**Kick-off: indoor pet robot**

Owners who leave a cat or small dog at home want to see it, talk to it and give it a treat. A pet-goods brand has asked us for a wheeled camera robot with a removable treat hopper. We will build 50,000 a year on our own lines, with tools from our own toolroom. Motors, cells, camera and wireless units are bought in. The factory cost aim is €45, so the number of different pieces and joints matters.

**Size:** at most 215 x 190 x 135 mm, and 1.1 kg empty.

**Treats:**
- It carries 250 g of dry treats with sides up to 12 mm, and drops a portion within 3 s.
- The food stays sealed from room air.
- Every surface that food touches is food-safe and can be cleaned without tools.
- The hopper comes off without tools.

**Driving:**
- At least 1.2 m/s on a level floor.
- Fully loaded, it climbs 15° and crosses door sills of 15 mm.

**Power:**
- Two hours on a charge at an average of 4 W.
- It charges on our existing dock: 5 V, 2 A, from two sprung contacts 93 mm apart under the robot. It may park up to 6 mm off in each direction.
- The dock sends an infrared beacon, and the robot backs onto it.

**Seeing and talking:** video at least 120° wide, by day and in the dark, with sound both ways over Wi-Fi.

**Pets and hands:**
- The pet can call its owner with a paw, pressing with less than 5 N.
- The top survives a 100 N stamp.
- Whatever locks the hopper in place survives a 50 N push by hand at its stop.
- People will pick the robot up by its hopper: allow for a 60 N jerk.

**Surroundings:** indoor floors with hair and crumbs, and drips on the top from wet noses.

---

Positions are in millimetres from the floor under the axle: x toward the tail, z up.

**1. The sill sets the wheel, the slope sets the motor**
- At the limit the robot weighs (1.1 + 0.25) x 9.81 = 13.2 N. On 15° each of two driven wheels needs 13.2 x sin 15° x 0.038 / 2 = 0.065 N m.
- I choose 76 mm tyres. A slow climb over a 15 mm edge then needs a grip of about 1.3, so the robot must arrive rolling and the tread needs lugs.
- A 50 mm wheel would need 2.3. A 100 mm wheel, with the same gap, lifts the arch from 82 to 106 mm, into the camera's place.

**2. Two driven wheels and a tail caster**
- Four driven wheels would scrub in every turn and add two motors of 45 g each. The cost aim rules them out.
- The caster swivels at x 117.5 with 7 mm trail. Its 14 mm roller cannot climb a sill, so the boss round it has a 27° front ramp that lifts the tail.
- The belly lies at 20 mm, 5 mm above the sill.

**3. The gearbox turns the wheel but does not carry it**
- Brushed 20 mm gear motors turn at 9,400 / 25 = 376 rpm unloaded, or 1.5 m/s. Brushless motors would add cost that nothing here asks for.
- Torque is 0.08 N m rated. With the current limited to 2.2 A it peaks at 0.14 N m.
- If 65% of the weight lies on the axle, the sill asks 8.6 N x 30 mm / 2 = 0.13 N m of each wheel. That is close, and needs a test.
- A 6801 bearing stands under the middle of each tyre, in the tube that holds the motor. The floor's upright load goes into the tube and not into the gearbox; a sideways push on the tyre still reaches the shaft.

**4. Food behind the head**
- A hopper on top of the head would break the 135 mm height limit. I put it behind, over a low deck at 45 mm, with its lid at 101 mm.
- Its drum stands in a 90 mm well. Treats fall through drum, well and belly.

**5. A rotor with three closed pockets**
- A flap gives no fixed portion and can clamp a treat. A screw feeder needs length and breaks treats.
- With the motor at 3,300 rpm the rotor turns at 3,300 / 377 = 8.75 rpm, and a third of a turn, one portion, takes 2.3 s.
- Its motor stands inside the rotor's hub, which saves height.
- A hood covers the outlet, and silicone combs hang from it 47° to each side. A pocket spans 44° and the port reaches 25° from its middle. At 31 mm radius a 12 mm treat needs about 22° of pocket behind the comb to enter. The pocket's front wall is then at 47 + 22 − 44 = 25°, only at the port's edge, so a full-size treat cannot run straight through.

**6. One zinc dog for three shafts**
- The rotor motor can give 0.35 N m. On the flat of a 4 mm shaft, a 7 mm long plastic bore would see about 3 x 350 / (1.75 x 7) = 86 MPa at its edge, above acetal's yield of about 65 MPa.
- A die-cast dog takes the flat and passes the torque on through a 7.5 mm hexagon. The same dog drives both wheels, so one tool serves all three.

**7. Locks that slide, a lid that lifts**
- A twist lock is impossible, because the hopper's concave front fits round the head. Two acetal bolts slide 7 mm over lugs on the drum instead.
- The 60 N jerk puts 30 N on each bolt nose, 3 x 2.6 mm in section. At a 4.9 mm lever that gives 43 MPa, before the nose comes to rest on the edge of its window.
- A hinge at the front would swing the lid into the head. The lid has two front tabs and a sprung latch, and lifts right off. A silicone lip seals it.

**8. A head that a paw may hit**
- The whole cap is the call button, on two springs. After 1 mm a ring under it lands on a collar, so a stamp bypasses the switch.
- All holes in the roof below stand on collars, and water leaves by a slit under the cap's front edge.
- The camera leans back 11.5° with the face. The dark polycarbonate visor passes infrared, so the night lamps need no windows.

**9. One cell, kept low in the nose**
- One 18650 cell holds 3.6 V x 3.35 Ah = 12 Wh, or 3 h at 4 W. It lies ahead of the axle, opposite the food.
- The wheels draw 4.4 A at most and everything else is planned at 1.5 A, 5.9 A together, against 8 A from the cell and a 6.3 A fuse. The head has its own 3.3 V converter, so a stalled wheel does not stop the video.
- Cables to the tail run under the well, and none crosses a turning joint. The hopper connects through eight spring pins.
- Infrared receivers look for the dock through a dark tail window.

**Making**
- *Injection moulding* for the shells and nearly all plastic pieces, because 50,000 a year pays for the tools. Walls are mostly about 2 mm, with draft. PC-ABS for shells, drum and motor mounts; ABS for hubs, lid, latch and hood; acetal for rotor, bolts and caster carrier, which slide or turn; smoked copolyester for the hopper.
- *Moulded soft pieces:* TPE tyres, TPU roller tread, silicone combs and lid seal.
- *Stamping:* brass charging pads. *Die casting:* dogs. *Cold heading:* caster stem.
- *Bought:* motors, bearings, cell, camera, video module, speaker, magnets and screws. All 38 thread-forming screws are 2.2 mm, in two lengths; the latch's two are stainless steel.

**Assembly and service**
1. Fit pads, caster, switch board, contact board and cell to the belly pan.
2. Lower in the two drives from above, then add the drive board, tail board, speaker and lock bolts.
3. Build the head and screw it to the body shell.
4. Hold the top clear and plug in the head's harnesses, then the cell last. Close with six screws from below.
5. Snap in the lock knobs. Fit wheels, hub screws and covers.
6. Build the hopper unit, drop in rotor and hood, close the lid and lock the unit into the well.

For service, the six screws free the top. The lock bolts lift off their pins with it, and their knobs are then pinched free from inside.

**Check against the brief**
- *Size:* 192 x 171.3 x 120 mm over the wheel covers, and 126 mm high with the taller hopper. Met.
- *Mass:* 885 g is the budget; the pieces may add up to about 955 g. Met either way, with 1,100 − 955 = 145 g left for the taller hopper and the sensors.
- *250 g of treats:* the drive carries them, but I estimate only about 0.3 litre of room. Kibble at 0.4 kg per litre fills it at about 120 g; 250 g would need food twice as dense. Missed. At 0.4 kg per litre it takes 0.63 litre, so the walls and lid of the hopper, which is about 130 cm² in plan, must rise by 330 / 130 = 2.5 cm, to 126 mm; the balance on the slope must then be worked out again.
- *Portion within 3 s:* 2.3 s at 3,300 rpm, but treats, combs and the port's new lip slow the motor. If that is its unloaded speed, the planned 0.12 N m of 0.35 at stall makes it 2.3 / (1 − 0.12 / 0.35) = 3.5 s, a miss that needs a stronger motor, since a lower gear ratio alone reaches 3.1 s at best; the maker must give the speed under load. To be tested with a full hopper. Small kibble may trickle past the combs, so portion size is to be tested too.
- *Sealing:* a lip closes the lid all round, but at the outlet only a land of the rotor covers the port, 0.4 mm above it. Missed there. The land is hollow below and the port reaches past the rotor's edge, so the land needs a closed, flat underside that overlaps a smaller port all round and is held down on a food-grade silicone lip; the lip's drag counts against the 3 s. Whether a 12 mm treat, 12 x √2 = 17 mm across its corners, still falls through, and whether crumbs hold the lip open, is to be tested. The latch's cover, the drum and the rotor motor are screwed on dry, so all three joints leak air too and need food-grade gaskets.
- *Cleaning:* rotor, hood, combs and lid lift out for washing. Hopper, drum, well and chute are wiped, and the unit must not be soaked. Met with that limit, except in the screwed joints, where gaskets must keep crumbs out.
- *Food-safe surfaces:* food-contact grades are specified for hopper, drum, rotor, hood, combs, lid and seal. Treats also touch the latch's cover, the drum's base, the well and the chute, so the cover, the base, the body shell and the belly pan are moulded in such grades too, at a higher material price. The two latch screws, whose heads face the treats, are stainless steel. Met but for the three index magnets, open to crumbs through 4 mm holes under the rotor: the lands' closed underside must cover them.
- *Hopper off without tools:* two knobs slid 7 mm by hand free it. Met.
- *Speed:* 1.5 m/s unloaded at 3.6 V, a little less when rolling. Met; with the cell nearly empty, to be tested.
- *15° slope:* 0.065 N m against 0.08, which leaves 0.8 N for rolling drag, enough on hard floors. Grip isn't shown: it must reach tan 15° / 0.65 = 0.41, and more as weight shifts to the caster, so the loaded balance must be worked out and the tyres tested.
- *15 mm sill:* nose first only, and at a run. To be tested.
- *Two hours:* 3 h if the 4 W average holds. To be tested.
- *Dock:* pads 93 mm apart and 18 mm square accept 6 mm of error, with 1.5 mm to spare at the rounded corner. Met. Homing on the beacon is to be tested.
- *Video:* the lens is listed at 135°. If that is the diagonal of a 4:3 sensor, the width is only about 135 x 4/5 = 108°. The supplier must state the width, and below 120° a wider lens is needed. The reach of the infrared lamps in the dark is to be tested. Speaker and microphone are fitted; sound is to be tested.
- *Call:* the springs ask 3.0 to 3.5 N, plus the switch's own force. To be tested.
- *100 N stamp:* about 1.8 MPa on the stop ring; the bending of the 2 mm roof is to be tested. The raised lid will stand above the cap, so it must be stamped on too.
- *50 N on a lock:* 18 MPa in the knob's stem. The bolt's guide pins are slender and must lean on the upper shell at their tips. To be tested.
- *60 N jerk:* 43 MPa in the bolt nose, the weak spot. To be tested.
- *Hair and drips:* the hub covers the motor tube with a gap of about 0.7 mm, but there is no rubbing seal. To be tested.
- *Cost:* not costed. Brushed motors, the shared dog, snaps and one diameter of thread-forming screw serve it. The sum against €45 must be done before release.
- The robot has no drop or obstacle sensor, so stairs must be closed off. Missed for safety: a gate left open could still let it fall on someone, so a drop sensor high in the nose must see an edge at least 1.5² / (2 x 0.5 x 0.65 x 9.81) = 0.35 m ahead of the wheels, if the tyres grip at 0.5 under 65% of the weight. A tail sensor sits too low to look that far, so the robot must back slowly enough to stop before its caster drops; both sensors are to be tested on dark floors and at sills.

The model that follows still lacks four changes. All of them hold up its release: the sensors for safety, the larger hopper, the port's lip and the gaskets because the brief asks for them.

design.py (build123d, millimetres) builds the pieces and their assembly, and ends with product, the parts list, where each made piece names the folder of its shop programs. Its other words: bodies: what moves as one, the first standing still; joins: how the copies of a body hold; joints: a tree, each at 0 in the pose drawn; after: joints that move first; holds_by: the pair that keeps a setting, or hand, or load; stops: copies that meet at the end of a range; followers: pushed along until they touch; rolls: how it runs on the floor; springs: their two ends; cables: drawn only; order: each copy with the way it comes from, and how far; show: about six seconds of the product at work; comes_out: pulls right out; along: threaded on before the wire is fixed; bends: pressed aside as the other moves; limbs: a latch, tab or flap that bends as part of its piece; carries: the load of its use; yearly: how many are made in a year; spec: the ratings, loads, sizes and flows of such a product; turn: leaves its place by turning; aside: pushed off its place meanwhile; drives: what moves each axis; tools: tool points with their payload. Part 1 of 3:

FILE: design.py
"""Pet camera robot with a removable treat hopper. The origin lies on the floor under the axle; the nose points to -x, the left side to -y."""
import functools
import math

from build123d import *


SIDES, UP, DOWN = (-1, 1), (0, 0, 1), (0, 0, -1)  # the sides are left and right
WALL, HOPPER_WALL, RIB, DRAFT = 2, 2.7, 1.6, 0.7
PILOT, BITE, CLEAR, BOSS, HEAD_ROOM = 1.75, 4.6, 2.4, 4.8, 5.0  # for 2.2 mm thread-forming screws
BOARD = 1.2

# Body: a tapered round behind, an egg-shaped head in front, and one arch over both wheels
AXLE_Z, BELLY_Z, SEAM_Z, DECK_Z = 38, 20, 24, 45
FLOOR_Z = BELLY_Z + WALL
ROUND_X, ROUND_R, ROUND_TAPER = 56, 85, 4.1
ARCH_R, ARCH_BLEND, CHIN_ANGLE, DECK_BEVEL, BELLY_BEVEL = 43.6, 4, 133, 1.5, 2.2
WHEELHOUSE_R, WHEELHOUSE_Y, WHEELHOUSE_BLEND = 39.9, 56, 4.5
NOSE_SEAM, NOSE_SEAM_RISE = (-51, 25.5), 0.18
SEAM_STEP = (23, 26)  # the seam climbs to the axle behind each wheel
LIP_H, LIP_IN, LIP_T = 2, WALL + 0.25, 1.3
HEAD_X, BACK_FULLNESS = -11, 2.3
HEAD_ROWS = [  # height, reach in front of HEAD_X, reach behind it, half width, fullness in front (2 is an ellipse)
    (18, 40.2, 29, 64, 2.3), (34, 39.8, 28.6, 63.6, 2.16), (50, 38.8, 28.2, 63.2, 2.02), (66, 36.1, 27.7, 62.7, 2.02),
    (82, 32.8, 27.2, 61.7, 2.07), (98, 29.6, 26.3, 60.1, 2.14), (114, 26.4, 25.3, 58.4, 2.2), (130, 23.2, 24.3, 56.7, 2.25)]
CROWN, CROWN_R = (0.4, 120), (90, 270)  # top of the cap (x, z); its radii lengthwise and across

# Belly
CASE_SCREWS = [(-29, 45, 48, 68), (37.5, 48.5, 36, 55), (110, 30.5, 33, 44)]  # x, y, where tower and boss meet, root of the boss
LABEL = (-7.5, 29, 60, 0.4)
CONTROLS_X, POWER_Y, CARD_Y, POWER_TRAVEL = -40.5, 15.5, -14, 2
PAD_AT, PAD_SIZE, PAD_T, PAD_CORNER, TAB_W, TAB_FOLD = (103.5, 46.5), 18, 0.4, 6.5, 4, 2.5
TETHER_AT, TETHER_D, TETHER_L = (-0.5, -9.3), 1.5, 8  # from the card cover's middle
CASTER_X, CASTER_TRAIL, CARRIER_R, CARRIER_Z = 117.5, 7, 14, (2, 8.6, 11)  # heights of the carrier: sole, edge of the dome, rim
CASTER_ROOF_Z, CASTER_BUSH_Z, CASTER_STEM, STEM_Z = 22, 39, 3, 14
CONE_X, CONE_AXES, MOUTH_Z, MOUTH_R, CASTER_ROOM_R = 106, (28.5, 24), 8, 16.4, 14.8
ROLLER_R, ROLLER_W, ROLLER_CORE_R, ROLLER_PIN, ROLLER_PIN_L = 7, 8, 4, 2, 14

# Module well and locks
WELL_X, WELL_R, WELL_Z, WELL_WALL = 64, 45, 29.5, 2
OUTLET_R, OUTLET_HALF = (20.5, 42), 26
CONTACT_AT, CONTACT_PITCH = (64, -23.5), 3
NOTCH_X, NOTCH_W, NOTCH_Y, LUG_W, LUG_T = 58.5, 7.8, 51.2, 7.4, 2.2
LOCK_X, LOCK_Z, LOCK_TRAVEL, KNOB_D, KNOB_H, KNOB_TIP_Y = 56, 33.2, 7, 6.4, 4.9, 85.6
PADLOCK_Z, PADLOCK_DEPTH = 25.8, 0.25
BOLT_T, BOLT_PINS, BOLT_PIN_D = 3, [(55, 67.5), (92, 53.5)], 3.6
KNOB_STEM, KNOB_BARB, KNOB_SOCKET_Y = 5, 0.5, 74
DETENT_POST, DETENT_D, DETENT_FLANK, DETENT_ROOT_X, DETENT_ARM = (50.5, 55), 3, 40, 68, (56.8, 58.7)
GRILLE_ANGLE, GRILLE_Z, GRILLE_COLUMNS, GRILLE_ROWS, GRILLE_PITCH, GRILLE_DIMPLE_R, GRILLE_D = 63, 33, 15, 6, (2.5, 2.4), 0.9, 1
WINDOW_Z, WINDOW_HALF, WINDOW_CORNER = 34.4, 59.5, 3
WINDOW_CATCH, WINDOW_POST_X = (116, 41), 121

# Wheels and their drives
TYRE_Y, TYRE_W, TYRE_R, TYRE_CROWN, TYRE_SHOULDER = 58.5, 24, 38, 1.7, 3
TREAD_H, LUG_H, TREAD_BAY, TREAD_LOBE, TREAD_PITCHES, TREAD_PHASE = 1, 0.7, 1.6, 8, 18, 12
RIM_R, COVER_R, COVER_CROWN, COVER_T, DIMPLE_R, WHEEL_POSE = 31.3, 33.2, 27.15, 1.8, 28, 15
WEB_Z, HOOK_R, HOOK_W, HOOK_BARB, RIM_KEYS, TYRE_HOLLOW, TYRE_STRETCH = 12, 22, 7, 0.6, 6, (34.9, 15.6), 0.7
GEARBOX_Y, GEARBOX_D, GEARBOX_L, GEARBOX_SCREW, CAN_L, CAN_FLATS = 60, 20, 15, 7, 32, 15.4  # 20 mm gear motor on a 180 can
SHAFT_D, SHAFT_FLAT, SHAFT_L, FLAT_L = 4, 1.5, 12, 8
DOG_FLATS, DOG_BORE_L, DOG_END, DOG_DRAFT, HUB_END, HUB_GAP = 7.5, 7, 1.5, 0.9, 2.2, 0.4
BEARING_Y, BEARING_BORE, BEARING_D, BEARING_W = 68, 12, 21, 5  # 6801 ball bearing under the tyre's middle
MOUNT_Y, MOUNT_R, MOUNT_WALL, MOUNT_SCREW, MOUNT_POST, MOUNT_EAR = 30, 12.5, 2.5, (17, 48), (13, 33.5), (0.8, 3.5)

# Electrics in the body
CELL_AT, CELL_D, CELL_L = (-25.2, 38), 18.6, 69  # protected 18650, 68.5 to 70 long
FOAM, FOAM_ROOM, FOAM_Y = (12, 12, 5), 3.6, 18
DRIVE_BOARD_Z, DRIVE_BOARD_X, DRIVE_BOARD_HALF = 51, (-32, 16), 39
SWITCH_BOARD_X, SWITCH_BOARD_Z, SWITCH_BOARD_HALF = -37.5, (24, 46), 30
TAIL_BOARD_AT, TAIL_POST_Y = (127.5, 0, 33.5), 21
CONTACT_BOARD_Z, CONTACT_PEG_X = 25.7, 10
SPEAKER, SPEAKER_R, SPEAKER_ANGLE, SPEAKER_Z = (24, 15, 4.5), 74, 61.5, 26.4

# Head
LENS_Z, LENS_RING_D, LENS_GLASS_D, LENS_FACE_X, LENS_LEAN = 75, 18.5, 13.6, -45.3, 11.5
GLASS_T, GLASS_SUNK = 0.7, 0.5
MIC_Z, MIC_HOLE = 98, 1.3
HEART_AT, SHUTTER_AT, SHUTTER_D, SIGNAL_AT = (30.2, 16), (-26.5, 16.4), 12.4, (-33.4, 10)  # from the lens, as seen from the front
APERTURE_R, BLADE_GAP = 2.5, 1.3
HEART = [(0, -7.5), (4, -3.6), (7, 1), (6.3, 5.4), (3, 7.3), (0, 5.2), (-3, 7.3), (-6.3, 5.4), (-7, 1), (-4, -3.6)]
CAP_T, CAP_GAP, CAP_TRAVEL, CAP_POST, CAP_POST_D, CAP_SEAT_Z = 2, 1.5, 1, (-11, 47), 4.6, 111.8
ROOF_Z, ROOF_T, SLEEVE_Z, COLLAR_Z, COLLAR_D, ANTENNA_X = 103.5, 2, (85.5, 110.4), 108.5, 13, 3
HEAD_SCREWS = [(-20, 48, 78), (0, 47, 82.2)]  # x, y, top of the pad
HEAD_OPENING = (-14, 42, 80)
HEAD_BOARD_X, HEAD_BOARD_SIZE, HEAD_BOARD_SCREWS = -18.5, (38, -13, 27), [(33.5, -2.5), (12, 22)]
FRAME_Z, FRAME_EAR, FRAME_EAR_Z = (8.5, 10.5), (-33, 13), 98
BAFFLE_AT, BAFFLE, GUIDE_T, INFRARED_AT, CAMERA_SCREW, CAMERA_L = (29, 16), (19, 18.6), 1.3, (22, -2), 10.5, 18
CALL_AT, CALL_TOP_Z, VIDEO_AT, VIDEO_SIZE = (-15.5, 0), 102.8, (0, 8), (24, 22, 3)
CAP_SPRING, LATCH_SPRING = (0.5, 9.6, 3, 12.5), (0.45, 4.2, 6, 12.5)  # wire, outside, active coils, free length

# Treat module
RIM_Z, RIM_BORE_R, LEDGE_Z, LEDGE_R, FUNNEL_Z, NECK_Z = 101, 78, 88, 72.3, 56, 54
HOPPER_GAP, FRONT_GAP, BACK_OVAL, BACK_CORNER, RAMP_X = 0.4, 0.7, (27.2, 61.7), 21.5, 22
BORE_R, DRUM_R, DRUM_FLOOR_Z, TOWER_R, TOWER_Z = 42.1, 44.3, 38, 12.45, 73
EAR_R, EAR_ANGLES, BASE_R, BASE_ANGLES, BASE_T = 49.5, (0, 80, -80), 35, (0, 110, -132), 1.8
LID_POSTS, POST_Z, FIN_X, LID_TAB_Y, CATCH_Z = (24, -24, 64, -64, 105, -105), 94.5, 64, 25, (95.2, 97.8)
CATCH_X, CATCH_HALF, PORT_HALF = ROUND_X + 76.1, 7, 25
ROTOR_R, ROTOR_Z, HUB_R, HUB_Z, POCKETS, POCKET_HALF, MAGNET_R = 41.3, (40.4, 54), 19, (77, 88), 3, 22, 30
POCKET_RIM, POCKET_BEVEL, JOURNAL_R, JOURNAL_Z = 1.5, 4, 16.9, 44
MAGNET_D, MAGNET_T, MAGNET_LIP = 5, 2, 0.6
FEED_MOTOR_D, FEED_GEARBOX_L, FEED_MOTOR_L, FEED_SHAFT_L, FEED_SCREW, FEED_TAGS = 24.4, 25, 37.5, 10, 8.5, (5.5, 9.5)  # 25 mm gear motor on a 300 can
HOOD_X, HOOD_AXES, HOOD_Z, HOOD_RIM_Z, HOOD_GAP = 27, (32, 35), (76, 92), 81, 10.4
HOOD_POST, HOOD_POST_D, HOOD_SLEEVE_Z = (28, 28.5), 4, 85
COMB_ANGLE, COMB_R, COMB_T, COMB_TEETH = 47, (20.4, 41), 4, 8
COMB_SLOT = 3.6
MODULE_BOARD_Z, MODULE_BOARD_PEGS = 33.2, [(-9.5, 2), (17.5, 3.5)]  # from the contacts
LID_Z, LID_R, LID_T, FIELD_Z, SKIRT_Z = 101.2, 77.5, 2, 99.4, 90.2
SKIRT_R, SKIRT_FRONT, SKIRT_T, SEAL_T, SEAL_SQUEEZE = 75.4, 4.1, 1.6, 0.9, 0.5
LATCH_X, LATCH_AXES, LATCH_TRAVEL, SCOOP_AT, SCOOP_R = 133.5, (20.2, 17.3), 2.5, (116, 109.5), 16
HOOK_Y, HOOK_Z, LATCH_SCREW, LATCH_SPRING_X, LATCH_AXIS_Z, LATCH_FLOOR_Z = 5, 93.6, (117, 20), (103.1, 112.8), 95, 91.6
WING_X, WING_Y, WING_W = 98, 19, 8


def slope(angle=DRAFT):
    return math.tan(math.radians(angle))


def polar(r, angle, x=0):
    return x + r * math.cos(math.radians(angle)), r * math.sin(math.radians(angle))


def both(points):
    """Each point on the left and on the right."""
    return [(p[0], side * p[1], *p[2:]) for p in points for side in SIDES]


# Drafted features

def block(x0, x1, y0, y1, z0, z1):
    return Solid.make_box(abs(x1 - x0), abs(y1 - y0), abs(z1 - z0), Plane((min(x0, x1), min(y0, y1), min(z0, z1))))


def peg(x, y, root, tip, d, draft=DRAFT):
    """A round pin, or the hole that one leaves: d across at its tip and wider at its root."""
    at = Plane((x, y, root), x_dir=(-1, 0, 0), z_dir=(0, 0, tip - root))
    if not draft:
        return Solid.make_cylinder(d / 2, abs(tip - root), at)
    return Solid.make_cone(d / 2 + abs(tip - root) * slope(draft), d / 2, abs(tip - root), at)


def pilot(x, y, mouth, bottom):
    """The hole for a thread-forming screw: straight where the thread bites, drafted beyond."""
    rest = abs(bottom - mouth) - BITE
    if rest < 1:
        return peg(x, y, mouth, bottom, PILOT, 0)
    step = mouth + math.copysign(BITE, bottom - mouth)
    return peg(x, y, mouth, step, PILOT, 0).fuse(peg(x, y, step, bottom, PILOT - 2 * rest * slope(1), 1))


def tapered(face, root, tip, draft=DRAFT):
    """A flat outline, set at the height root and drawn with draft to the height tip."""
    face, way = face if face.normal_at().Z > 0 else -face, (0, 0, abs(tip - root))
    prism = Solid.extrude_taper(face, way, draft) if draft else Solid.extrude(face, way)
    return (prism if prism.center().Z * (tip - root) > 0 else prism.mirror(Plane.XY)).moved(Pos(0, 0, root))


def outline(points):
    return Face(Wire.make_polygon(points))


def rib(x0, x1, y0, y1, root, tip, draft=DRAFT):
    return tapered(outline([(x0, y0), (x1, y0), (x1, y1), (x0, y1)]), root, tip, draft)


def oblong(x, y, length, width, radius=None, turn=0):
    with BuildSketch() as s:
        with Locations((x, y)):
            RectangleRounded(length, width, radius, rotation=turn) if radius else SlotOverall(length, width, rotation=turn)
    return s.sketch.face()


def oval(x, a, b):
    return Face(Wire.make_ellipse(a, b, Plane((x, 0, 0))))


def sector(r0, r1, half, grow=0, turn=180):
    """Part of a ring about the module's axis."""
    back = grow / math.sin(math.radians(half))
    with BuildSketch() as s:
        Circle(r1 + grow)
        Circle(r0 - grow, mode=Mode.SUBTRACT)
        add(outline([(-back, 0), polar(99, -half, -back), (99, 0), polar(99, half, -back)]), mode=Mode.INTERSECT)
    return s.sketch.face().moved(Pos(WELL_X, 0) * Rot(0, 0, turn))


def across(points, half=100):
    """An outline in x and z, drawn through the whole width."""
    return Solid.extrude(outline([(x, -half, z) for x, z in points]), (0, 2 * half, 0))


def rod(start, way, length, d):
    return Solid.make_cylinder(d / 2, length, Plane(start, z_dir=way))


def turned(points, x=0):
    """A profile in radius and height, revolved about an upright axis."""
    return Solid.revolve(outline([(x - r, 0, z) for r, z in points]), 360, Axis((x, 0, 0), (0, 0, 1)))


def d_flat(d, flat):
    with BuildSketch() as s:
        Circle(d / 2)
        with Locations((0, flat + d / 2)):
            Rectangle(2 * d, d, mode=Mode.SUBTRACT)
    return s.sketch.face()


def dog_form(play=0):
    """The drive dog's hexagon, or with play its socket; the origin lies on the end of the motor's shaft."""
    return tapered(outline([polar((DOG_FLATS + play) / math.sqrt(3), 60 * k) for k in range(6)]), -DOG_BORE_L, DOG_END, DOG_DRAFT)


# The skin

def round_r(z, inset=0):
    return ROUND_R - inset - (z - SEAM_Z) * slope(ROUND_TAPER)


def round_body(inset=0, z0=10, z1=110):
    return peg(ROUND_X, 0, z0, z1, 2 * round_r(z1, inset), ROUND_TAPER)


def head_wire(ref, inset, height):
    """The head's outline at the height ref, moved in by inset. height is a level, or a function of x."""
    low, high = next((a, b) for a, b in zip(HEAD_ROWS, HEAD_ROWS[1:]) if ref <= b[0])
    front, back, half, fullness = (a + (b - a) * (ref - low[0]) / (high[0] - low[0]) for a, b in zip(low[1:], high[1:]))
    points = []
    for k in range(24):
        c, s = polar(1, 15 * k)
        length, n = (back, BACK_FULLNESS) if c > 0 else (front, fullness)
        reach = (abs(c) ** n + abs(s) ** n) ** (-1 / n)
        x = HEAD_X + (length - inset) * c * reach
        points.append(Vector(x, (half - inset) * s * reach, height(x) if callable(height) else height))
    return Wire([Edge.make_spline(points, periodic=True, parameters=list(range(25)))])


@functools.cache
def head(inset=0):
    return Solid.make_loft([head_wire(row[0], inset, row[0]) for row in HEAD_ROWS])


def head_prism(ref, *levels):
    """One outline of the head, ruled through levels of (inset, height)."""
    return Solid.make_loft([head_wire(ref, inset, z) for inset, z in levels], ruled=True)


def under_deck(inset=0):
    """All that lies under the deck, the arch and the slope down to the chin."""
    rise = math.degrees(math.asin((DECK_Z + ARCH_BLEND - AXLE_Z) / (ARCH_R + ARCH_BLEND)))
    with BuildSketch(Plane.XZ.shift_origin((0, 0, AXLE_Z))) as s:
        with BuildLine():
            arch = CenterArc((0, 0), ARCH_R - inset, rise, CHIN_ANGLE - rise)
            blend = CenterArc(polar(ARCH_R + ARCH_BLEND, rise), ARCH_BLEND + inset, 180 + rise, 90 - rise)
            chin = arch @ 1 + (arch % 1) * 60
            Polyline(arch @ 1, chin, (chin.X, -AXLE_Z), (170, -AXLE_Z), (170, (blend @ 1).Y), blend @ 1)
        make_face()
    return Solid.extrude(s.sketch.face().moved(Pos(0, -110, 0)), (0, 220, 0))


def over_crown(drop=0):
    """All that lies over the cap's dome, lowered by drop."""
    with BuildSketch(Plane.XZ) as s:
        with BuildLine():
            arc = CenterArc((CROWN[0], CROWN[1] - CROWN_R[0]), CROWN_R[0] - drop, 50, 90)
            Polyline(arc @ 1, ((arc @ 1).X, 170), ((arc @ 0).X, 170), arc @ 0)
        make_face()
    axis = Axis((0, 0, CROWN[1] - CROWN_R[1]), (1, 0, 0))
    return Solid.revolve(s.sketch.face().rotate(axis, -22), 44, axis)


def nose_seam(x):
    return NOSE_SEAM[1] + NOSE_SEAM_RISE * (x - NOSE_SEAM[0])


def under_seam(lift=0):
    near, far = SEAM_STEP
    seam = [(-80, nose_seam(-80)), (-far, nose_seam(-far)), (-near, AXLE_Z), (near, AXLE_Z), (far, SEAM_Z), (170, SEAM_Z)]
    return across([(x, z + lift) for x, z in seam] + [(170, -20), (-80, -20)], 115)


def wheelhouse(side, grow=0):
    """The room of one wheel, open downward."""
    r = WHEELHOUSE_R + grow
    with BuildSketch(Plane.XZ.shift_origin((0, 0, AXLE_Z))) as s:
        with BuildLine():
            arc = CenterArc((0, 0), r, DRAFT, 180 - 2 * DRAFT)
            Polyline(arc @ 1, arc @ 1 + (arc % 1) * 40, arc @ 0 - (arc % 0) * 40, arc @ 0)
        make_face()
    wall = Plane((0, side * (WHEELHOUSE_Y - grow), AXLE_Z), z_dir=(0, side, -slope()))
    room = Solid.extrude(s.sketch.face(), (0, side * 112, 0)).split(wall, Keep.TOP)
    return room.fillet(WHEELHOUSE_BLEND + grow, room.faces().sort_by(Axis.Y)[0 if side > 0 else -1].edges().sort_by(Axis.Z)[1:])


def module_well(grow=0, top=90):
    """The well that takes the module's drum, with a notch for each lug."""
    floor = WELL_Z - grow
    notches = rib(NOTCH_X - NOTCH_W / 2 - grow - 0.3, NOTCH_X + NOTCH_W / 2 + grow + 0.3, -NOTCH_Y - grow - 0.3, NOTCH_Y + grow + 0.3, DECK_Z + 6, floor)
    return peg(WELL_X, 0, top, floor, 2 * (WELL_R + grow)).fuse(notches)


@functools.cache
def body_room(inset=WALL):
    """The hollow under the body shell."""
    with BuildPart() as p:
        add([round_body(inset), head(inset)])
        add(under_deck(inset), mode=Mode.INTERSECT)
        for side in SIDES:
            add(rib(-70, WHEELHOUSE_R + inset + 0.7, side * (WHEELHOUSE_Y - inset - 0.4), side * 100, 90, 5), mode=Mode.SUBTRACT)
        add(module_well(min(inset, WELL_WALL)), mode=Mode.SUBTRACT)
    return p.part


def lock_slot(side, out=100):
    """The bevelled slot of a lock knob."""
    at = Plane((LOCK_X + LOCK_TRAVEL / 2, 0, LOCK_Z), x_dir=(1, 0, 0), z_dir=(0, side, 0))
    face, length, width = round_r(LOCK_Z), KNOB_D + LOCK_TRAVEL + 0.9, KNOB_D + 0.6
    levels = [(face - WALL - 1.2, 0), (face - 1.2, 0), (face + 0.8, 4), (out, 4)]
    return Solid.make_loft([oblong(0, 0, length + flare, width + flare).outer_wire().moved(Pos(0, 0, y)) for y, flare in levels], ruled=True).moved(at.location)


def padlocks(side):
    """A shut and an open padlock, sunk under the two ends of a lock's slot."""
    with BuildSketch(Plane.XZ.offset(-side * (ROUND_R - 3))) as s:
        for x in (LOCK_X, LOCK_X + LOCK_TRAVEL):
            with Locations((x, PADLOCK_Z + 0.9)):
                SlotOverall(3, 2.1, rotation=90)
                SlotOverall(2, 1.1, rotation=90, mode=Mode.SUBTRACT)
            with Locations((x, PADLOCK_Z)):
                Rectangle(2.8, 1.8)
        with Locations((LOCK_X + LOCK_TRAVEL + 0.8, PADLOCK_Z + 1.15)):
            Rectangle(0.8, 0.5, mode=Mode.SUBTRACT)
    return [Solid.extrude(face, (0, side * 5, 0)) - round_body(PADLOCK_DEPTH) for face in s.sketch.faces()]


def axle_opening(grow=0):
    """The shell rests on each motor mount at the top of this opening."""
    return rod((0, -150, AXLE_Z - 0.3), (0, 1, 0), 300, 2 * (MOUNT_R + 0.3 + grow))


def grille(side):
    """Staggered dimples, and the holes that go on through the wall, along y, in front of the speaker."""
    dimples, holes = [], []
    for i in range(GRILLE_COLUMNS):
        u, rows = (i - (GRILLE_COLUMNS - 1) / 2) * GRILLE_PITCH[0], GRILLE_ROWS + i % 2
        angle = side * (GRILLE_ANGLE + math.degrees(u / ROUND_R))
        for j in range(rows):
            v = (j - (rows - 1) / 2) * GRILLE_PITCH[1]
            z, r = GRILLE_Z + v, round_r(GRILLE_Z + v)
            dimples.append(Solid.make_sphere(GRILLE_DIMPLE_R, Plane((*polar(r + GRILLE_DIMPLE_R / 2, angle, ROUND_X), z), x_dir=(*polar(1, angle), 0), z_dir=(0, 0, 1))))
            if side < 0 and abs(u) < SPEAKER[0] / 2 - 3 and abs(v) < SPEAKER[1] / 2 - 3:
                x, y = polar(r - 0.3, angle, ROUND_X)
                holes.append(rod((x, y - 1, z), (0, 1, 0), 4.2, GRILLE_D))
    return dimples, holes


def window_outline(grow=0):
    """The tail window as seen from behind, drawn along x."""
    half = WINDOW_HALF + grow
    with BuildSketch(Plane.YZ.offset(100)) as s:
        Polygon((-half, WINDOW_Z - grow), (half, WINDOW_Z - grow), (half + 0.4, WINDOW_Z + 20), (-half - 0.4, WINDOW_Z + 20), align=None)
        fillet(s.vertices().group_by(Axis.Y)[0], WINDOW_CORNER + grow)
    return Solid.extrude(s.sketch.face(), (70, 0, 0))


def window_opening():
    return window_outline(0.15) - peg(ROUND_X, 0, 30, 56, 2 * round_r(DECK_Z, WALL + 0.4))


def contact_grid():
    return [(CONTACT_PITCH * (i - 0.5), CONTACT_PITCH * (j - 1.5)) for i in range(2) for j in range(4)]


@functools.cache
def bevelled_round():
    with BuildPart() as p:
        add(round_body())
        add(under_deck() & block(-8, 150, -100, 100, 0, 100), mode=Mode.INTERSECT)
        fillet([e for f in p.faces().filter_by(GeomType.CONE) for e in f.edges() if e.bounding_box().min.Z > DECK_Z - 1], DECK_BEVEL)
    return p.part


def bolt_windows():
    return [block(NOTCH_X + NOTCH_W / 2 - 0.2, NOTCH_X + NOTCH_W / 2 + 3, side * (WELL_R + 2.3), side * (NOTCH_Y - 0.1), WELL_Z - 3, LOCK_Z + 1.6) for side in SIDES]


def head_opening():
    return tapered(oblong(HEAD_OPENING[0], 0, *HEAD_OPENING[1:], 6), 56, 90)


# Body

def make_body_shell():
    with BuildPart() as p:
        add(head())
        add(under_deck(), mode=Mode.INTERSECT)
        add(bevelled_round())
        add([wheelhouse(side) for side in SIDES], mode=Mode.SUBTRACT)
        add(under_seam() - module_well(WELL_WALL + 1), mode=Mode.SUBTRACT)
        add(body_room(), mode=Mode.SUBTRACT)
        add(module_well(), mode=Mode.SUBTRACT)
        for side in SIDES:
            add(lock_slot(side), mode=Mode.SUBTRACT)
            add(padlocks(side), mode=Mode.SUBTRACT)
        # Outlet and contacts in the well's floor, and a window for each lock bolt
        add(tapered(sector(*OUTLET_R, OUTLET_HALF, 0.3), WELL_Z + 0.5, WELL_Z - 3), mode=Mode.SUBTRACT)
        add([peg(CONTACT_AT[0] + x, CONTACT_AT[1] + y, WELL_Z + 1, WELL_Z - 3, 2.4, 0) for x, y in contact_grid()], mode=Mode.SUBTRACT)
        add(bolt_windows(), mode=Mode.SUBTRACT)
        # Way into the head, and the pads that it is screwed to
        add(head_opening(), mode=Mode.SUBTRACT)
        for x, y, top in both(HEAD_SCREWS):
            add(peg(x, y, top - 4, top + 0.8, 7.4, 0))
            add([peg(x, y, top + 1, top, BOSS + 0.3, 0), peg(x, y, top - 8, top - 2, HEAD_ROOM, 0), peg(x, y, top, top - 2, CLEAR, 0)], mode=Mode.SUBTRACT)
        # Bosses for the belly's screws
        for x, y, meet, root in both(CASE_SCREWS):
            add(peg(x, y, root + 6, meet, BOSS) & under_deck(1))
            add(pilot(x, y, meet, min(root - 1, meet + 14)), mode=Mode.SUBTRACT)
        # Keepers over the lock bolts, the speaker and the switch board
        for x, y in both(BOLT_PINS):
            add(peg(x, y, DECK_Z - 1, LOCK_Z + BOLT_T / 2 + 0.2, 6.4))
            add(peg(x, y, LOCK_Z, DECK_Z - WALL, BOLT_PIN_D + 0.3), mode=Mode.SUBTRACT)
        add(rib(-8, 8, -0.8, 0.8, DECK_Z - 1, SPEAKER_Z + SPEAKER[1]).moved(Pos(*polar(SPEAKER_R + 2, -SPEAKER_ANGLE, ROUND_X)) * Rot(0, 0, 90 - SPEAKER_ANGLE)))
        add([rib(SWITCH_BOARD_X - 4, SWITCH_BOARD_X + 1.5, y - 0.9, y + 0.9, 66, SWITCH_BOARD_Z[1]) & under_deck(1) for y in (-26, 26)])
        # Catches for the tail window's lugs
        add([peg(x, y, DECK_Z - WALL, DECK_Z - WALL - 0.5, 2.2, 10) for x, y in both([WINDOW_CATCH])])
        # Openings: motor mounts, tail window, speaker grille
        add([axle_opening(), window_opening()], mode=Mode.SUBTRACT)
        for cuts in (*grille(-1), grille(1)[0]):
            add(cuts, mode=Mode.SUBTRACT)
    return p.part


def pad_place(side):
    """The rounded corner of each charging pad points to the rim."""
    return Pos(PAD_AT[0], side * PAD_AT[1], BELLY_Z - 0.1) * Rot(0, 0, 0 if side > 0 else -90)


def pad_outline(grow=0):
    with BuildSketch() as s:
        Rectangle(PAD_SIZE + 2 * grow, PAD_SIZE + 2 * grow)
        corners = s.vertices().sort_by_distance((PAD_SIZE, PAD_SIZE))
        fillet(corners[0], PAD_CORNER + grow)
        fillet(corners[1:], 1 + grow)
    return s.sketch.face()


def speaker_place():
    return Pos(*polar(SPEAKER_R, -SPEAKER_ANGLE, ROUND_X), 0) * Rot(0, 0, -90 - SPEAKER_ANGLE)


def caster_cone(inset, z0, z1):
    """The caster's boss. Its front is a ramp of 27 degrees that lifts the tail onto a sill."""
    def ring(z):
        k, ramp = (z - MOUTH_Z) / (BELLY_Z - MOUTH_Z), 0.45 * inset
        a, b = (MOUTH_R + (axis - MOUTH_R) * k - inset for axis in CONE_AXES)
        return Wire.make_ellipse(a - ramp, b, Plane((CASTER_X + (CONE_X - CASTER_X) * k + ramp, 0, z)))
    return Solid.make_loft([ring(z0), ring(z1)], ruled=True)


def caster_room(grow=0):
    return [peg(CASTER_X, 0, 0, CASTER_ROOF_Z + grow, 2 * (CASTER_ROOM_R + grow) - 0.4), peg(CASTER_X, 0, CASTER_ROOF_Z - 1, CASTER_BUSH_Z + 1 - 2 * grow, CASTER_STEM + 0.2 + 2 * grow, 0)]


def counterbores(grow=0):
    return [peg(x, y, BELLY_Z - 1, meet - 2 + grow, HEAD_ROOM - 0.3 + 2 * grow) for x, y, meet, _ in both(CASE_SCREWS)]


def can_outline(grow=0):
    with BuildSketch() as s:
        Circle(GEARBOX_D / 2 + grow)
        Rectangle(CAN_FLATS + 2 * grow, 2 * GEARBOX_D, mode=Mode.INTERSECT)
    return s.sketch.face()


def caster_pocket(grow=0):
    return caster_cone(2.3 - grow, MOUTH_Z + 4 - grow, FLOOR_Z + 0.5) & rib(70, CASTER_X + 7 + grow, -30, 30, FLOOR_Z + 1, MOUTH_Z)


def cell_stop(side):
    """A wall at one end of the cell, with a lead-in, a gusset and a web to the screw tower. On the left it leaves room for a foam pad.."""
    (x, z), (tower_x, tower_y, *_), room = CELL_AT, CASE_SCREWS[0], FOAM_ROOM if side < 0 else 0
    face, top = CELL_L / 2 + room, z + (FOAM[1] / 2 + 2 if room else 0.5)
    section = [(face, FLOOR_Z - 1), (face + 9, FLOOR_Z - 1), (face + 2, top), (face + 1.3, top), (face, top - 2.2)]
    wedge = Solid.extrude(outline([(x - 8, side * y, h) for y, h in section]), (16, 0, 0))
    wall, gusset = rib(x - 7, x + 7, side * (face - 0.1), side * (face + 2.3), FLOOR_Z - 1, top), rib(x + 3.5, x + 5.5, side * (face + 1), side * (face + 10), FLOOR_Z - 1, top)
    half = 2.6 if room else 1
    return [wall & wedge, gusset & wedge, rib(tower_x - half, tower_x + half, side * (face + 1.1), side * tower_y, FLOOR_Z - 1, top - 1)]


def pan_room(grow=0):
    """The hollow of the belly pan."""
    inset, floor = LIP_IN + LIP_T - grow, FLOOR_Z - grow
    with BuildPart() as p:
        add(head_prism(SEAM_Z + 3, (inset + 0.8, floor), (inset + 0.1, nose_seam), (inset - 0.3, lambda x: nose_seam(x) + 20)))
        add([peg(ROUND_X, 0, 45, floor, 2 * (ROUND_R - inset - 0.1)), rib(-SEAM_STEP[1] + 2, SEAM_STEP[1] + 1, -58, 58, 45, floor)])
        add([rib(-70, WHEELHOUSE_R + WALL + 0.5 - grow, side * (WHEELHOUSE_Y - WALL - 0.25 + grow), side * 100, BELLY_Z, 70) for side in SIDES], mode=Mode.SUBTRACT)
    return p.part


def make_belly_pan():
    near, far = SEAM_STEP
    with BuildPart() as p:
        add(head_prism(SEAM_Z + 3, (BELLY_BEVEL + 0.5, BELLY_Z), (0, nose_seam)))
        add(turned([(0, BELLY_Z), (ROUND_R - BELLY_BEVEL, BELLY_Z), (ROUND_R - 0.05, SEAM_Z - 1.2), (ROUND_R, SEAM_Z), (0, SEAM_Z)], ROUND_X))
        add(across([(-far, BELLY_Z), (-far, nose_seam(-far)), (-near, AXLE_Z), (near, AXLE_Z), (far, SEAM_Z), (far, BELLY_Z)], WHEELHOUSE_Y + 1))
        add([wheelhouse(side) for side in SIDES], mode=Mode.SUBTRACT)
        # Lips that enter the body shell
        add(head_prism(SEAM_Z + 3, (LIP_IN, lambda x: nose_seam(x) - 0.5), (LIP_IN + 0.15, lambda x: nose_seam(x) + LIP_H)) & block(-60, -30, -51, 51, 0, 50))
        add(round_body(LIP_IN, SEAM_Z - 1, SEAM_Z + LIP_H) & block(WHEELHOUSE_R + 3, 150, -90, 90, 0, 50))
        add(pan_room(), mode=Mode.SUBTRACT)
        # Caster boss
        add(caster_cone(0, MOUTH_Z, BELLY_Z))
        add(caster_pocket(), mode=Mode.SUBTRACT)
        add([peg(CASTER_X, 0, MOUTH_Z + 3, CASTER_ROOF_Z + 2, 2 * MOUTH_R - 0.2), peg(CASTER_X, 0, CASTER_ROOF_Z, CASTER_BUSH_Z, CASTER_STEM + 4)])
        add(caster_room(), mode=Mode.SUBTRACT)
        # Treat chute
        add(tapered(sector(*OUTLET_R, OUTLET_HALF, 2.8), FLOOR_Z - 1, WELL_Z - WELL_WALL - 0.2))
        add(tapered(sector(*OUTLET_R, OUTLET_HALF, 1), BELLY_Z - 1, WELL_Z), mode=Mode.SUBTRACT)
        # Screw towers, and the cell's stops, which lean on the front two
        add([peg(x, y, FLOOR_Z - 1, meet, HEAD_ROOM + 2.7) for x, y, meet, _ in both(CASE_SCREWS)])
        add([wall for side in SIDES for wall in cell_stop(side)])
        add(counterbores() + [peg(x, y, meet - 3, meet + 1, CLEAR, 0) for x, y, meet, _ in both(CASE_SCREWS)], mode=Mode.SUBTRACT)
        # Saddles and bosses for the motor mounts
        x, y = MOUNT_SCREW
        for side in SIDES:
            add([rib(-half, half, side * (at - 1), side * (at + 1), FLOOR_Z - 1, AXLE_Z - 0.5) for half, at in ((MOUNT_R + 2, MOUNT_Y + 2), (x, y))])
            add([peg(way * x, side * y, FLOOR_Z - 1, AXLE_Z + MOUNT_EAR[0], BOSS) for way in SIDES])
            add([pilot(way * x, side * y, AXLE_Z + MOUNT_EAR[0], FLOOR_Z + 2) for way in SIDES], mode=Mode.SUBTRACT)
        add(rod((0, -60, AXLE_Z), (0, 1, 0), 120, 2 * MOUNT_R), mode=Mode.SUBTRACT)
        # Cell cradle
        x, z = CELL_AT
        add([rib(x - 11.4, x + 11.4, y - 1, y + 1, FLOOR_Z - 1, z - 0.5) for y in (-24, 24)])
        add(rod((x, -CELL_L / 2, z + 0.2), (0, 1, 0), CELL_L, CELL_D + 0.4), mode=Mode.SUBTRACT)
        # Guides of the switch board
        for side in SIDES:
            add(rib(SWITCH_BOARD_X - BOARD - 1.9, SWITCH_BOARD_X + 1.9, side * (SWITCH_BOARD_HALF - 2), side * (SWITCH_BOARD_HALF + 2), FLOOR_Z - 1, SWITCH_BOARD_Z[0] + 9))
            add(rib(SWITCH_BOARD_X - BOARD - 0.15, SWITCH_BOARD_X + 0.15, 0, side * (SWITCH_BOARD_HALF + 0.15), SWITCH_BOARD_Z[0] + 10, SWITCH_BOARD_Z[0]), mode=Mode.SUBTRACT)
        # Pins of the lock bolts, pointed to find the shell's keepers, and of the contact board; posts of the tail window and the tail board
        for x, y in both(BOLT_PINS):
            add([peg(x, y, FLOOR_Z - 1, LOCK_Z + 3, BOLT_PIN_D - 0.1), peg(x, y, LOCK_Z + 3, LOCK_Z + 5, 1.3, 28),
                 rib(x - 0.8, x + 0.8, y - 3.8, y + 3.8, FLOOR_Z - 1, LOCK_Z - BOLT_T / 2 - 0.1)])
        for x, y in both([DETENT_POST]):
            add([peg(x, y, FLOOR_Z - 1, LOCK_Z + BOLT_T / 2, DETENT_D - 0.05), rib(x - 0.7, x + 0.7, y, y - math.copysign(5, y), FLOOR_Z - 1, LOCK_Z - BOLT_T / 2)])
        for side in SIDES:
            x, y = CONTACT_AT[0] + side * CONTACT_PEG_X, CONTACT_AT[1]
            add([peg(x, y, FLOOR_Z - 1, CONTACT_BOARD_Z, 3.8), peg(x, y, FLOOR_Z, CONTACT_BOARD_Z + 1.5, 1.9, 0)])
            add(peg(WINDOW_POST_X, side * WINDOW_CATCH[1], FLOOR_Z - 1, DECK_Z - WALL - 2, 3.4))
            add(peg(TAIL_BOARD_AT[0], side * TAIL_POST_Y, FLOOR_Z - 1, TAIL_BOARD_AT[2], BOSS))
            add(pilot(TAIL_BOARD_AT[0], side * TAIL_POST_Y, TAIL_BOARD_AT[2], FLOOR_Z), mode=Mode.SUBTRACT)
        # Speaker pocket
        half, deep = SPEAKER[0] / 2, SPEAKER[2]
        for side in SIDES:
            holder = rib(side * (half - 2), side * (half + 1.8), -1.7, deep + 1.5, FLOOR_Z - 1, SPEAKER_Z + 9)
            add((holder - rib(-half - 0.15, half + 0.15, -0.15, deep + 0.15, SPEAKER_Z + 10, SPEAKER_Z)).moved(speaker_place()))
        # Label recess, charging pads, power slider, reset hole, slot for a microSD card
        add(tapered(oblong(LABEL[0], 0, LABEL[1], LABEL[2], 2), BELLY_Z - 1, BELLY_Z + LABEL[3], 0), mode=Mode.SUBTRACT)
        for side in SIDES:
            add(tapered(pad_outline(0.1), -1, PAD_T, 0).moved(pad_place(side)), mode=Mode.SUBTRACT)
            add([block(-TAB_W / 2 - 0.1, TAB_W / 2 + 0.1, way * (PAD_SIZE / 2 - 0.2), way * (PAD_SIZE / 2 + 1.1), -1, 3).moved(pad_place(side)) for way in SIDES], mode=Mode.SUBTRACT)
        add([tapered(oblong(CONTROLS_X, POWER_Y - POWER_TRAVEL / 2, 15, 7, turn=90), BELLY_Z - 1, BELLY_Z + 0.6, 0),
             tapered(oblong(CONTROLS_X, POWER_Y - POWER_TRAVEL / 2, 8.6 + POWER_TRAVEL, 5.2, turn=90), BELLY_Z, FLOOR_Z + 0.5, 0),
             peg(SWITCH_BOARD_X - BOARD - 0.8, 0, BELLY_Z - 1, FLOOR_Z + 0.5, 1.8, 0),
             tapered(oblong(CONTROLS_X, CARD_Y - 0.9, 6.5, 21, 2), BELLY_Z - 1, BELLY_Z + 1, 0),
             peg(CONTROLS_X + TETHER_AT[0], CARD_Y + TETHER_AT[1], BELLY_Z, FLOOR_Z + 0.5, TETHER_D + 0.4, 0),
             tapered(oblong(CONTROLS_X + 0.6, CARD_Y, 3, 13, 0.8), BELLY_Z, FLOOR_Z + 0.5, 0)], mode=Mode.SUBTRACT)
    return p.part


def make_tail_window():
    top = DECK_Z - WALL - 0.1
    with BuildPart() as p:
        add(turned([(round_r(WINDOW_Z - 1), WINDOW_Z - 1), (round_r(DECK_Z - 0.9), DECK_Z - 0.9), (round_r(DECK_Z, 0.9), DECK_Z),
                    (round_r(DECK_Z, WALL - 0.15), DECK_Z), (round_r(DECK_Z, WALL - 0.1), top - 1), (round_r(WINDOW_Z - 1, 2), WINDOW_Z - 1)], ROUND_X))
        add(window_outline(), mode=Mode.INTERSECT)
        # Lugs with a lead-in, which snap over the shell's catches; the belly's posts then back them
        x, y = WINDOW_CATCH
        lug = across([(x - 3.5, top - 1.9), (x + 15, top - 1.9), (x + 15, top), (x - 2, top), (x - 3.5, top - 0.8)], 3.3)
        for side in SIDES:
            add(lug.moved(Pos(0, side * y)) & round_body(1))
            add(peg(x, side * y, top + 1, top - 3, 2.6, 0), mode=Mode.SUBTRACT)
    return p.part


def make_lock_bolt():
    """Drawn about its middle plane, as it lies on the right."""
    # The detent is a peak on a springy arm; at each end of the travel the belly's post lies at the foot of one flank
    (near, far), root, (tail_x, tail_y), flank = DETENT_ARM, DETENT_ROOT_X, BOLT_PINS[1], math.radians(DETENT_FLANK)
    peak_x, peak_y = DETENT_POST[0] - LOCK_TRAVEL / 2, DETENT_POST[1] + (DETENT_D - LOCK_TRAVEL * math.sin(flank)) / 2 / math.cos(flank)
    foot = (near - peak_y) / math.tan(flank)
    with BuildPart() as p:
        with BuildSketch() as plate:
            Polygon((43.6, 62.4), (root, 62.4), (root, far), (peak_x - foot, far), (peak_x - foot, near), (peak_x, peak_y), (peak_x + foot, near), (root, near), (root, 53.2),
                    (65.2, 53.2), (65.2, 47.7), (70, 47.7), (72, tail_y - 3.8), (tail_x, tail_y - 3.8), (tail_x, tail_y + 3.8), (78, tail_y + 3.8),
                    (69, 66), (69, 74), (62, 79), (50, 79), (43.6, 72), align=None)
            fillet([v for v in plate.vertices() if abs(v.X - root) < 0.01], 1.2)
            with Locations(BOLT_PINS[1]):
                Circle(3.8)
            with Locations(*[(x - LOCK_TRAVEL / 2, y) for x, y in BOLT_PINS]):
                SlotOverall(LOCK_TRAVEL + BOLT_PIN_D + 0.1, BOLT_PIN_D + 0.3, mode=Mode.SUBTRACT)
            with Locations((LOCK_X, KNOB_SOCKET_Y - 1.2)):
                Rectangle(KNOB_STEM + 1.6, 2.4, mode=Mode.SUBTRACT)
        extrude(amount=BOLT_T / 2, both=True)
        # Nose with a lead-in, which slides over the module's lug
        add(across([(57, -0.6), (58.5, -1.3), (66, -1.3), (66, 1.3), (58.5, 1.3), (57, 0.6)], 1.5).moved(Pos(0, 49.2)))
        # Socket for the knob
        add(rod((LOCK_X, KNOB_SOCKET_Y, 0), (0, 1, 0), KNOB_TIP_Y - KNOB_H - KNOB_SOCKET_Y - 0.1, KNOB_STEM + 3))
        add(knob_socket(), mode=Mode.SUBTRACT)
    return p.part


def knob_socket(length=7):
    return rod((LOCK_X, KNOB_SOCKET_Y, 0), (0, 1, 0), length, KNOB_STEM + 0.1)


def make_lock_knob():
    r, neck = KNOB_STEM / 2, KNOB_SOCKET_Y - KNOB_TIP_Y - 0.1
    with BuildPart() as p:
        add(peg(0, 0, -KNOB_H, 0, KNOB_D - 0.1))
        fillet(p.edges().sort_by(Axis.Z)[-1], 0.7)
        # Forked stem: its barbs snap through the bolt's socket, and can be pinched together again in the bolt's window
        add(turned([(0, -KNOB_H), (r, -KNOB_H), (r, neck - 1.2), (r - 0.4, neck - 2), (0, neck - 2)]))
        add(turned([(0, neck), (r + KNOB_BARB, neck), (r + KNOB_BARB, neck - 0.6), (r - 0.4, neck - 2), (0, neck - 2)]) & block(-5, 5, -1.3, 1.3, -20, 0))
        add([rib(-0.65, 0.65, -4, 4, neck - 2, neck + 5.5), peg(0, 0, neck - 2, -2.2, 1.6)], mode=Mode.SUBTRACT)
    return p.part


def make_power_slider():
    with BuildPart() as p:
        with BuildSketch():
            RectangleRounded(6.4, 14, 1.5)
        extrude(amount=1.2)
        add(tapered(oblong(0, 0, 8, 4.6, turn=90), 0, 0.1 - WALL, 0))
        with Locations(*[(0, y, 0.1 - WALL) for y in (-1.8, 0, 1.8)]):
            Box(6, 0.9, 0.8, mode=Mode.SUBTRACT)
        # Socket for the switch's lever
        add(rib(-1.6, 1.6, -2.2, 2.2, 1.2, 4, 0))
        add([rib(-0.85, 0.85, -0.85, 0.85, 4, 1.2, 0), rib(-1.15, 1.15, -1.15, 1.15, 4, 3.6, 45)], mode=Mode.SUBTRACT)
    return p.part

def make_card_cover():
    with BuildPart() as p:
        with BuildSketch():
            with Locations((0, -1.3)):
                RectangleRounded(6.2, 19.6, 1.9)
        extrude(amount=-1)
        with BuildSketch():
            with Locations((0.6, 0)):
                RectangleRounded(3.4, 13.4, 1)
        extrude(amount=1.6)
        chamfer(p.faces().sort_by(Axis.Z)[-1].edges(), 0.5)
        # Tether: its barb is pulled through the belly, and the opened cover hangs by it
        r = TETHER_D / 2
        add(turned([(0, 0), (r, 0), (r, TETHER_L), (r + 0.55, TETHER_L + 0.3), (r + 0.55, TETHER_L + 0.8), (0.5, TETHER_L + 3), (0, TETHER_L + 3)]).moved(Pos(*TETHER_AT)))
    return p.part


def pad_with_tabs(folded):
    """A charging pad whose two tabs stand through the belly, and are then folded outward over its floor."""
    inner, rise = PAD_SIZE / 2 + 0.5, FLOOR_Z - BELLY_Z + 0.1
    with BuildPart() as p:
        add(tapered(pad_outline(), 0, PAD_T, 0))
        with BuildSketch(Plane.YZ) as tab:
            with BuildLine():
                corners = [(inner - 2, PAD_T / 2), (inner + PAD_T / 2, PAD_T / 2), (inner + PAD_T / 2, rise + PAD_T / 2)]
                last = (inner + PAD_T / 2 + TAB_FOLD, rise + PAD_T / 2) if folded else (inner + PAD_T / 2, rise + PAD_T / 2 + TAB_FOLD - (2 - math.pi / 2) * 1.5 * PAD_T)
                FilletPolyline(*(corners if folded else corners[:2]), last, radius=1.5 * PAD_T)
            trace(line_width=PAD_T)
        one = extrude(amount=TAB_W / 2, both=True)
        mirror(one, Plane.XZ)
    return p.part


def make_charging_pad():
    return pad_with_tabs(True)


def make_cell_foam():
    with BuildPart() as p:
        with BuildSketch():
            RectangleRounded(FOAM[1], FOAM[0], 2)
        extrude(amount=FOAM[2])
    return p.part


# Wheels: z runs outward from the tyre's inner face

def tyre_ring(r, over=0):
    """The crowned carcass; wider by over, it bounds the tread."""
    low, high, edge = -over, TYRE_W + over, r - TYRE_CROWN * (1 + 2 * over / TYRE_W) ** 2
    with BuildSketch(Plane.XZ) as s:
        with BuildLine():
            Polyline((edge, low), (RIM_R - 2 + over, low), (RIM_R - 2 + over, high), (edge, high))
            ThreePointArc((edge, high), (r, TYRE_W / 2), (edge, low))
        make_face()
        fillet(s.vertices().group_by(Axis.X)[-1], TYRE_SHOULDER + over)
    return Solid.revolve(s.sketch.face(), 360, Axis.Z)


def tread_flank(side):
    """One flank of the tread's middle band: a chain of round bays and lobes."""
    pitch, rise = 360 / TREAD_PITCHES, (TREAD_LOBE - TREAD_BAY) / 2
    bay = [(0.24 * u, TREAD_BAY + rise * (1 - v)) for v, u in (polar(1, a) for a in (0, 35, 70))]  # share of a pitch, distance from the middle
    wave = bay + [(0.5 - u, TREAD_BAY + TREAD_LOBE - v) for u, v in bay[::-1]]
    wave += [(1 - u, v) for u, v in wave[-2::-1]]
    rings, start = [[], []], TREAD_PHASE + (pitch / 2 if side < 0 else 0)
    for k in range(TREAD_PITCHES):
        for ring, (r, lean) in zip(rings, ((RIM_R - 3, 0.6), (TYRE_R + 2, -0.2))):
            ring.append(Edge.make_spline([Vector(*polar(r, start + pitch * (k + u)), TYRE_W / 2 + side * (v + lean)) for u, v in wave], parameters=list(range(len(wave))),
                                         tangents=[Vector(*polar(r / 18, start + pitch * (k + u) + 90), 0) for u in (0, 1)], scale=False))
    return Shell([Face.make_surface_from_curves(*pair) for pair in zip(*rings)])


def make_tyre():
    pitch, band = 360 / TREAD_PITCHES, tyre_ring(TYRE_R, 1)
    for side in SIDES:
        band = min(band.split(tread_flank(side), Keep.ALL), key=lambda part: abs(part.center().Z - TYRE_W / 2))
    with BuildPart() as p:
        add([tyre_ring(TYRE_R - TREAD_H), band])
        # A leaf-shaped lug on the shoulder in each bay of the band
        with BuildSketch(Plane.YZ.offset(COVER_R)) as leaf:
            with BuildLine():
                SagittaArc((0, TYRE_W - 7), (0, TYRE_W - 1.2), 1.9)
                SagittaArc((0, TYRE_W - 1.2), (0, TYRE_W - 7), 1.9)
            make_face()
        lug = (extrude(amount=7, mode=Mode.PRIVATE) & tyre_ring(TYRE_R - TREAD_H + LUG_H, 0.3).rotate(Axis.Z, 90)).solid()
        add([lug.rotate(Axis.Z, TREAD_PHASE + k * pitch) for k in range(TREAD_PITCHES)])
        add([lug.rotate(Axis((0, 0, TYRE_W / 2), (1, 0, 0)), 180).rotate(Axis.Z, TREAD_PHASE + (k + 0.5) * pitch) for k in range(TREAD_PITCHES)])
        # Bore with a rebate at each face, an air channel between two beads, and grooves for the rim's keys
        add(Solid.revolve(oblong(TYRE_HOLLOW[0] - 4, TYRE_W / 2, 8, TYRE_HOLLOW[1], 2.6).rotate(Axis.X, 90), 360, Axis.Z), mode=Mode.SUBTRACT)
        add(turned([(0, -1), (COVER_R - TYRE_STRETCH, -1), (COVER_R - TYRE_STRETCH, COVER_T), (RIM_R + 0.1 - TYRE_STRETCH, COVER_T), (RIM_R - 0.15 - TYRE_STRETCH, TYRE_W - 1.7),
                    (COVER_R + 0.15, TYRE_W - 1.7), (COVER_R + 0.15, TYRE_W + 1), (0, TYRE_W + 1)]), mode=Mode.SUBTRACT)
        with Locations((0, 0, TYRE_W / 2)), PolarLocations(RIM_R, RIM_KEYS):
            Box(2, 2.4, TYRE_W, mode=Mode.SUBTRACT)
    return p.part


def make_wheel_hub():
    """Its middle is a hat over the motor mount, with the boss that runs in the bearing. It seats on the dog alone: its shoulder stands clear of the bearing.
    The rim stops short of the cover, which the tyre's bead presses back against its hooks.."""
    top, shaft_end, boss = TYRE_W - 2.25, GEARBOX_Y + SHAFT_L - TYRE_Y, BEARING_BORE / 2 + 0.03
    mouth, shoulder, crown, room = shaft_end - DOG_BORE_L + 0.5, BEARING_Y + BEARING_W + HUB_GAP - TYRE_Y, shaft_end + DOG_END + HUB_END, MOUNT_R + 0.7
    with BuildPart() as p:
        add(turned([(0, mouth), (boss - 0.4, mouth), (boss, BEARING_Y - TYRE_Y + 0.6), (boss, shoulder), (boss + 0.8, shoulder), (boss + 0.9, crown - 2), (room, crown - 2), (room + 0.15, 3),
                    (room + 1.6, 3), (room + 1.75, WEB_Z), (RIM_R - 2.2, WEB_Z), (RIM_R - 2, 0), (COVER_R, 0), (COVER_R, COVER_T), (RIM_R + 0.1, COVER_T), (RIM_R - 0.15, top - 0.5),
                    (RIM_R - 0.5, top), (RIM_R - 2, top), (RIM_R - 2.15, WEB_Z + 2), (room + 1.9, WEB_Z + 2), (room + 1.8, crown), (0, crown)]))
        add([rib(room + 0.8, RIM_R - 1.2, -0.75, 0.75, WEB_Z + 0.5, 3).rotate(Axis.Z, 22.5 + 45 * k) for k in range(8)])
        add([rib(RIM_R - 1, RIM_R + 1, -1.2, 1.2, COVER_T - 0.5, top - 1).rotate(Axis.Z, 360 * k / RIM_KEYS) for k in range(RIM_KEYS)])
        # Socket for the drive dog, with a lead-in, and the hole for its screw
        add([dog_form(0.1).moved(Pos(0, 0, shaft_end)), peg(0, 0, mouth, mouth + 0.8, DOG_FLATS - 0.2, 45), peg(0, 0, mouth, crown, 2.2, 0)], mode=Mode.SUBTRACT)
        # Windows for the cover's hooks
        with Locations((0, 0, WEB_Z + 1)), PolarLocations(HOOK_R - 1.4, 4):
            Box(3, HOOK_W + 0.3, 2, mode=Mode.SUBTRACT)
    return p.part


def make_drive_dog():
    """Takes the torque from the flat of a 4 mm motor shaft, and hands it on to a wheel or to the rotor by a hexagon.."""
    r = DOG_FLATS / 2
    with BuildPart() as p:
        add(dog_form())
        add(turned([(0, -DOG_BORE_L), (r + 1, -DOG_BORE_L), (r + 1, DOG_END - 1.6), (r - 0.6, DOG_END), (0, DOG_END)]), mode=Mode.INTERSECT)
        add([tapered(d_flat(SHAFT_D + 0.06, SHAFT_FLAT + 0.03), -DOG_BORE_L, 0, 0), peg(0, 0, -DOG_BORE_L, 0.8 - DOG_BORE_L, 2 * SHAFT_FLAT + 0.1, 45),
             peg(0, 0, 0, DOG_END, 2.2, 0)], mode=Mode.SUBTRACT)
    return p.part


def cover_dome(drop=0):
    rise = COVER_CROWN - TYRE_W - 0.2
    radius = (COVER_R ** 2 + rise ** 2) / (2 * rise)
    return Solid.make_sphere(radius - drop, Plane((0, 0, COVER_CROWN - radius), x_dir=(0, 0, -1), z_dir=(1, 0, 0)))


def make_wheel_cover():
    edge = TYRE_W - 2
    with BuildPart() as p:
        add(peg(0, 0, edge, COVER_CROWN + 1, 2 * COVER_R - 0.15))
        add(cover_dome(), mode=Mode.INTERSECT)
        fillet(p.edges().filter_by(GeomType.CIRCLE).sort_by(Axis.Z)[-1], 0.5)
        add(peg(0, 0, edge - 1, COVER_CROWN, 2 * (RIM_R - 2)) & cover_dome(COVER_T), mode=Mode.SUBTRACT)
        # Four dimples
        with BuildSketch(Plane.XY) as half:
            SlotOverall(9, 4)
            split(bisect_by=Plane.XZ)
        dimple = revolve(axis=Axis.X, mode=Mode.PRIVATE).moved(Pos(DIMPLE_R, 0, COVER_CROWN - 0.7) * Rot(0, 9, 0))
        add([dimple.rotate(Axis.Z, 90 * k) for k in range(4)], mode=Mode.SUBTRACT)
        # Snap hooks
        r, root = HOOK_R, edge + 2.6
        hook = across([(r - 1.7, root), (r - 1.4, WEB_Z - 2.4), (r - 0.5, WEB_Z - 2.4), (r + 0.1 + HOOK_BARB, WEB_Z - 0.5), (r + 0.1 + HOOK_BARB, WEB_Z), (r, WEB_Z),
                       (r, edge - 0.2), (r + 0.9, edge - 0.2), (r + 0.95, root)]) & rib(0, 30, -HOOK_W / 2 - 0.1, HOOK_W / 2 + 0.1, root + 1, 0)
        add([hook.rotate(Axis.Z, 90 * k) for k in range(4)])
    return p.part


def make_motor_mount():
    """A tube that holds the gear motor and carries the bearing out to the tyre's middle. Drawn about the axle, as it lies on the right.."""
    (x, y), (seat, ear), end, wall = MOUNT_SCREW, MOUNT_EAR, BEARING_Y + BEARING_W, GEARBOX_Y + MOUNT_WALL
    gearbox, bearing, shoulder = GEARBOX_D / 2 + 0.05, BEARING_D / 2 - 0.045, BEARING_D / 2 - 0.8
    bores = [turned([(0, MOUNT_Y), (gearbox + 0.8, MOUNT_Y), (gearbox + 0.35, MOUNT_Y + 0.8), (gearbox, GEARBOX_Y), (3.55, GEARBOX_Y), (3.55, wall), (shoulder - 0.07, wall),
                     (shoulder, BEARING_Y), (bearing, BEARING_Y), (bearing, end - 0.4), (bearing + 0.3, end), (0, end)]),
             *[peg(side * GEARBOX_SCREW, 0, GEARBOX_Y, wall, 2.7, 0) for side in SIDES]]
    with BuildPart() as p:
        add(rod((0, MOUNT_Y, 0), (0, 1, 0), end - MOUNT_Y, 2 * MOUNT_R))
        # Ears that seat on the belly's bosses, two gussets, and posts for the drive board
        add(tapered(oblong(0, y, 2 * x + 7.6, 10.4, 1), 0, ear))
        gusset = across([(-x - 3, 1), (-x - 3, ear), (-6, MOUNT_R - 2), (6, MOUNT_R - 2), (x + 3, ear), (x + 3, 1)])
        add([gusset & rib(-30, 30, y + side * 3.2, y + side * 4.9, 0, MOUNT_R) for side in SIDES])
        add([peg(side * MOUNT_POST[0], MOUNT_POST[1], 0, DRIVE_BOARD_Z - AXLE_Z, BOSS - 0.2) for side in SIDES])
        add([bore.rotate(Axis.X, -90) for bore in bores], mode=Mode.SUBTRACT)
        for side in SIDES:
            add([pilot(side * MOUNT_POST[0], MOUNT_POST[1], DRIVE_BOARD_Z - AXLE_Z, 4), peg(side * x, y, 0, ear, CLEAR, 0), peg(side * x, y, 0, seat, BOSS + 0.1, 15)], mode=Mode.SUBTRACT)
    return p.part


# Caster

def roller_bore(length=40):
    """The roller's pin is pressed in."""
    return rod((CASTER_TRAIL, -length / 2, ROLLER_R), (0, 1, 0), length, ROLLER_PIN - 0.06)


def caster_dome(lift=0):
    """Its edge lies inside the boss, so that a sill slides from the boss's ramp over the dome to the roller."""
    sole, edge, _ = (z + lift for z in CARRIER_Z)
    with BuildSketch(Plane.XZ) as s:
        with BuildLine():
            SagittaArc((3, sole), (CARRIER_R, edge), -0.35)
            Polyline((CARRIER_R, edge), (CARRIER_R - 0.15, edge + 10), (0, edge + 10), (0, sole), (3, sole))
        make_face()
    return Solid.revolve(s.sketch.face(), 360, Axis.Z)


def roller_tunnel(grow=0):
    """The roller's room, open below and behind."""
    r, half = ROLLER_R + 0.6 + grow, ROLLER_W / 2 + 0.4 + grow
    front, top = CASTER_TRAIL - r, ROLLER_R + r
    return across([(front - 0.15, 0), (front, top - 0.58 * r), (front + 0.58 * r, top), (40, top), (40, 0)]) & rib(-20, 50, -half, half, 0, top + 1)
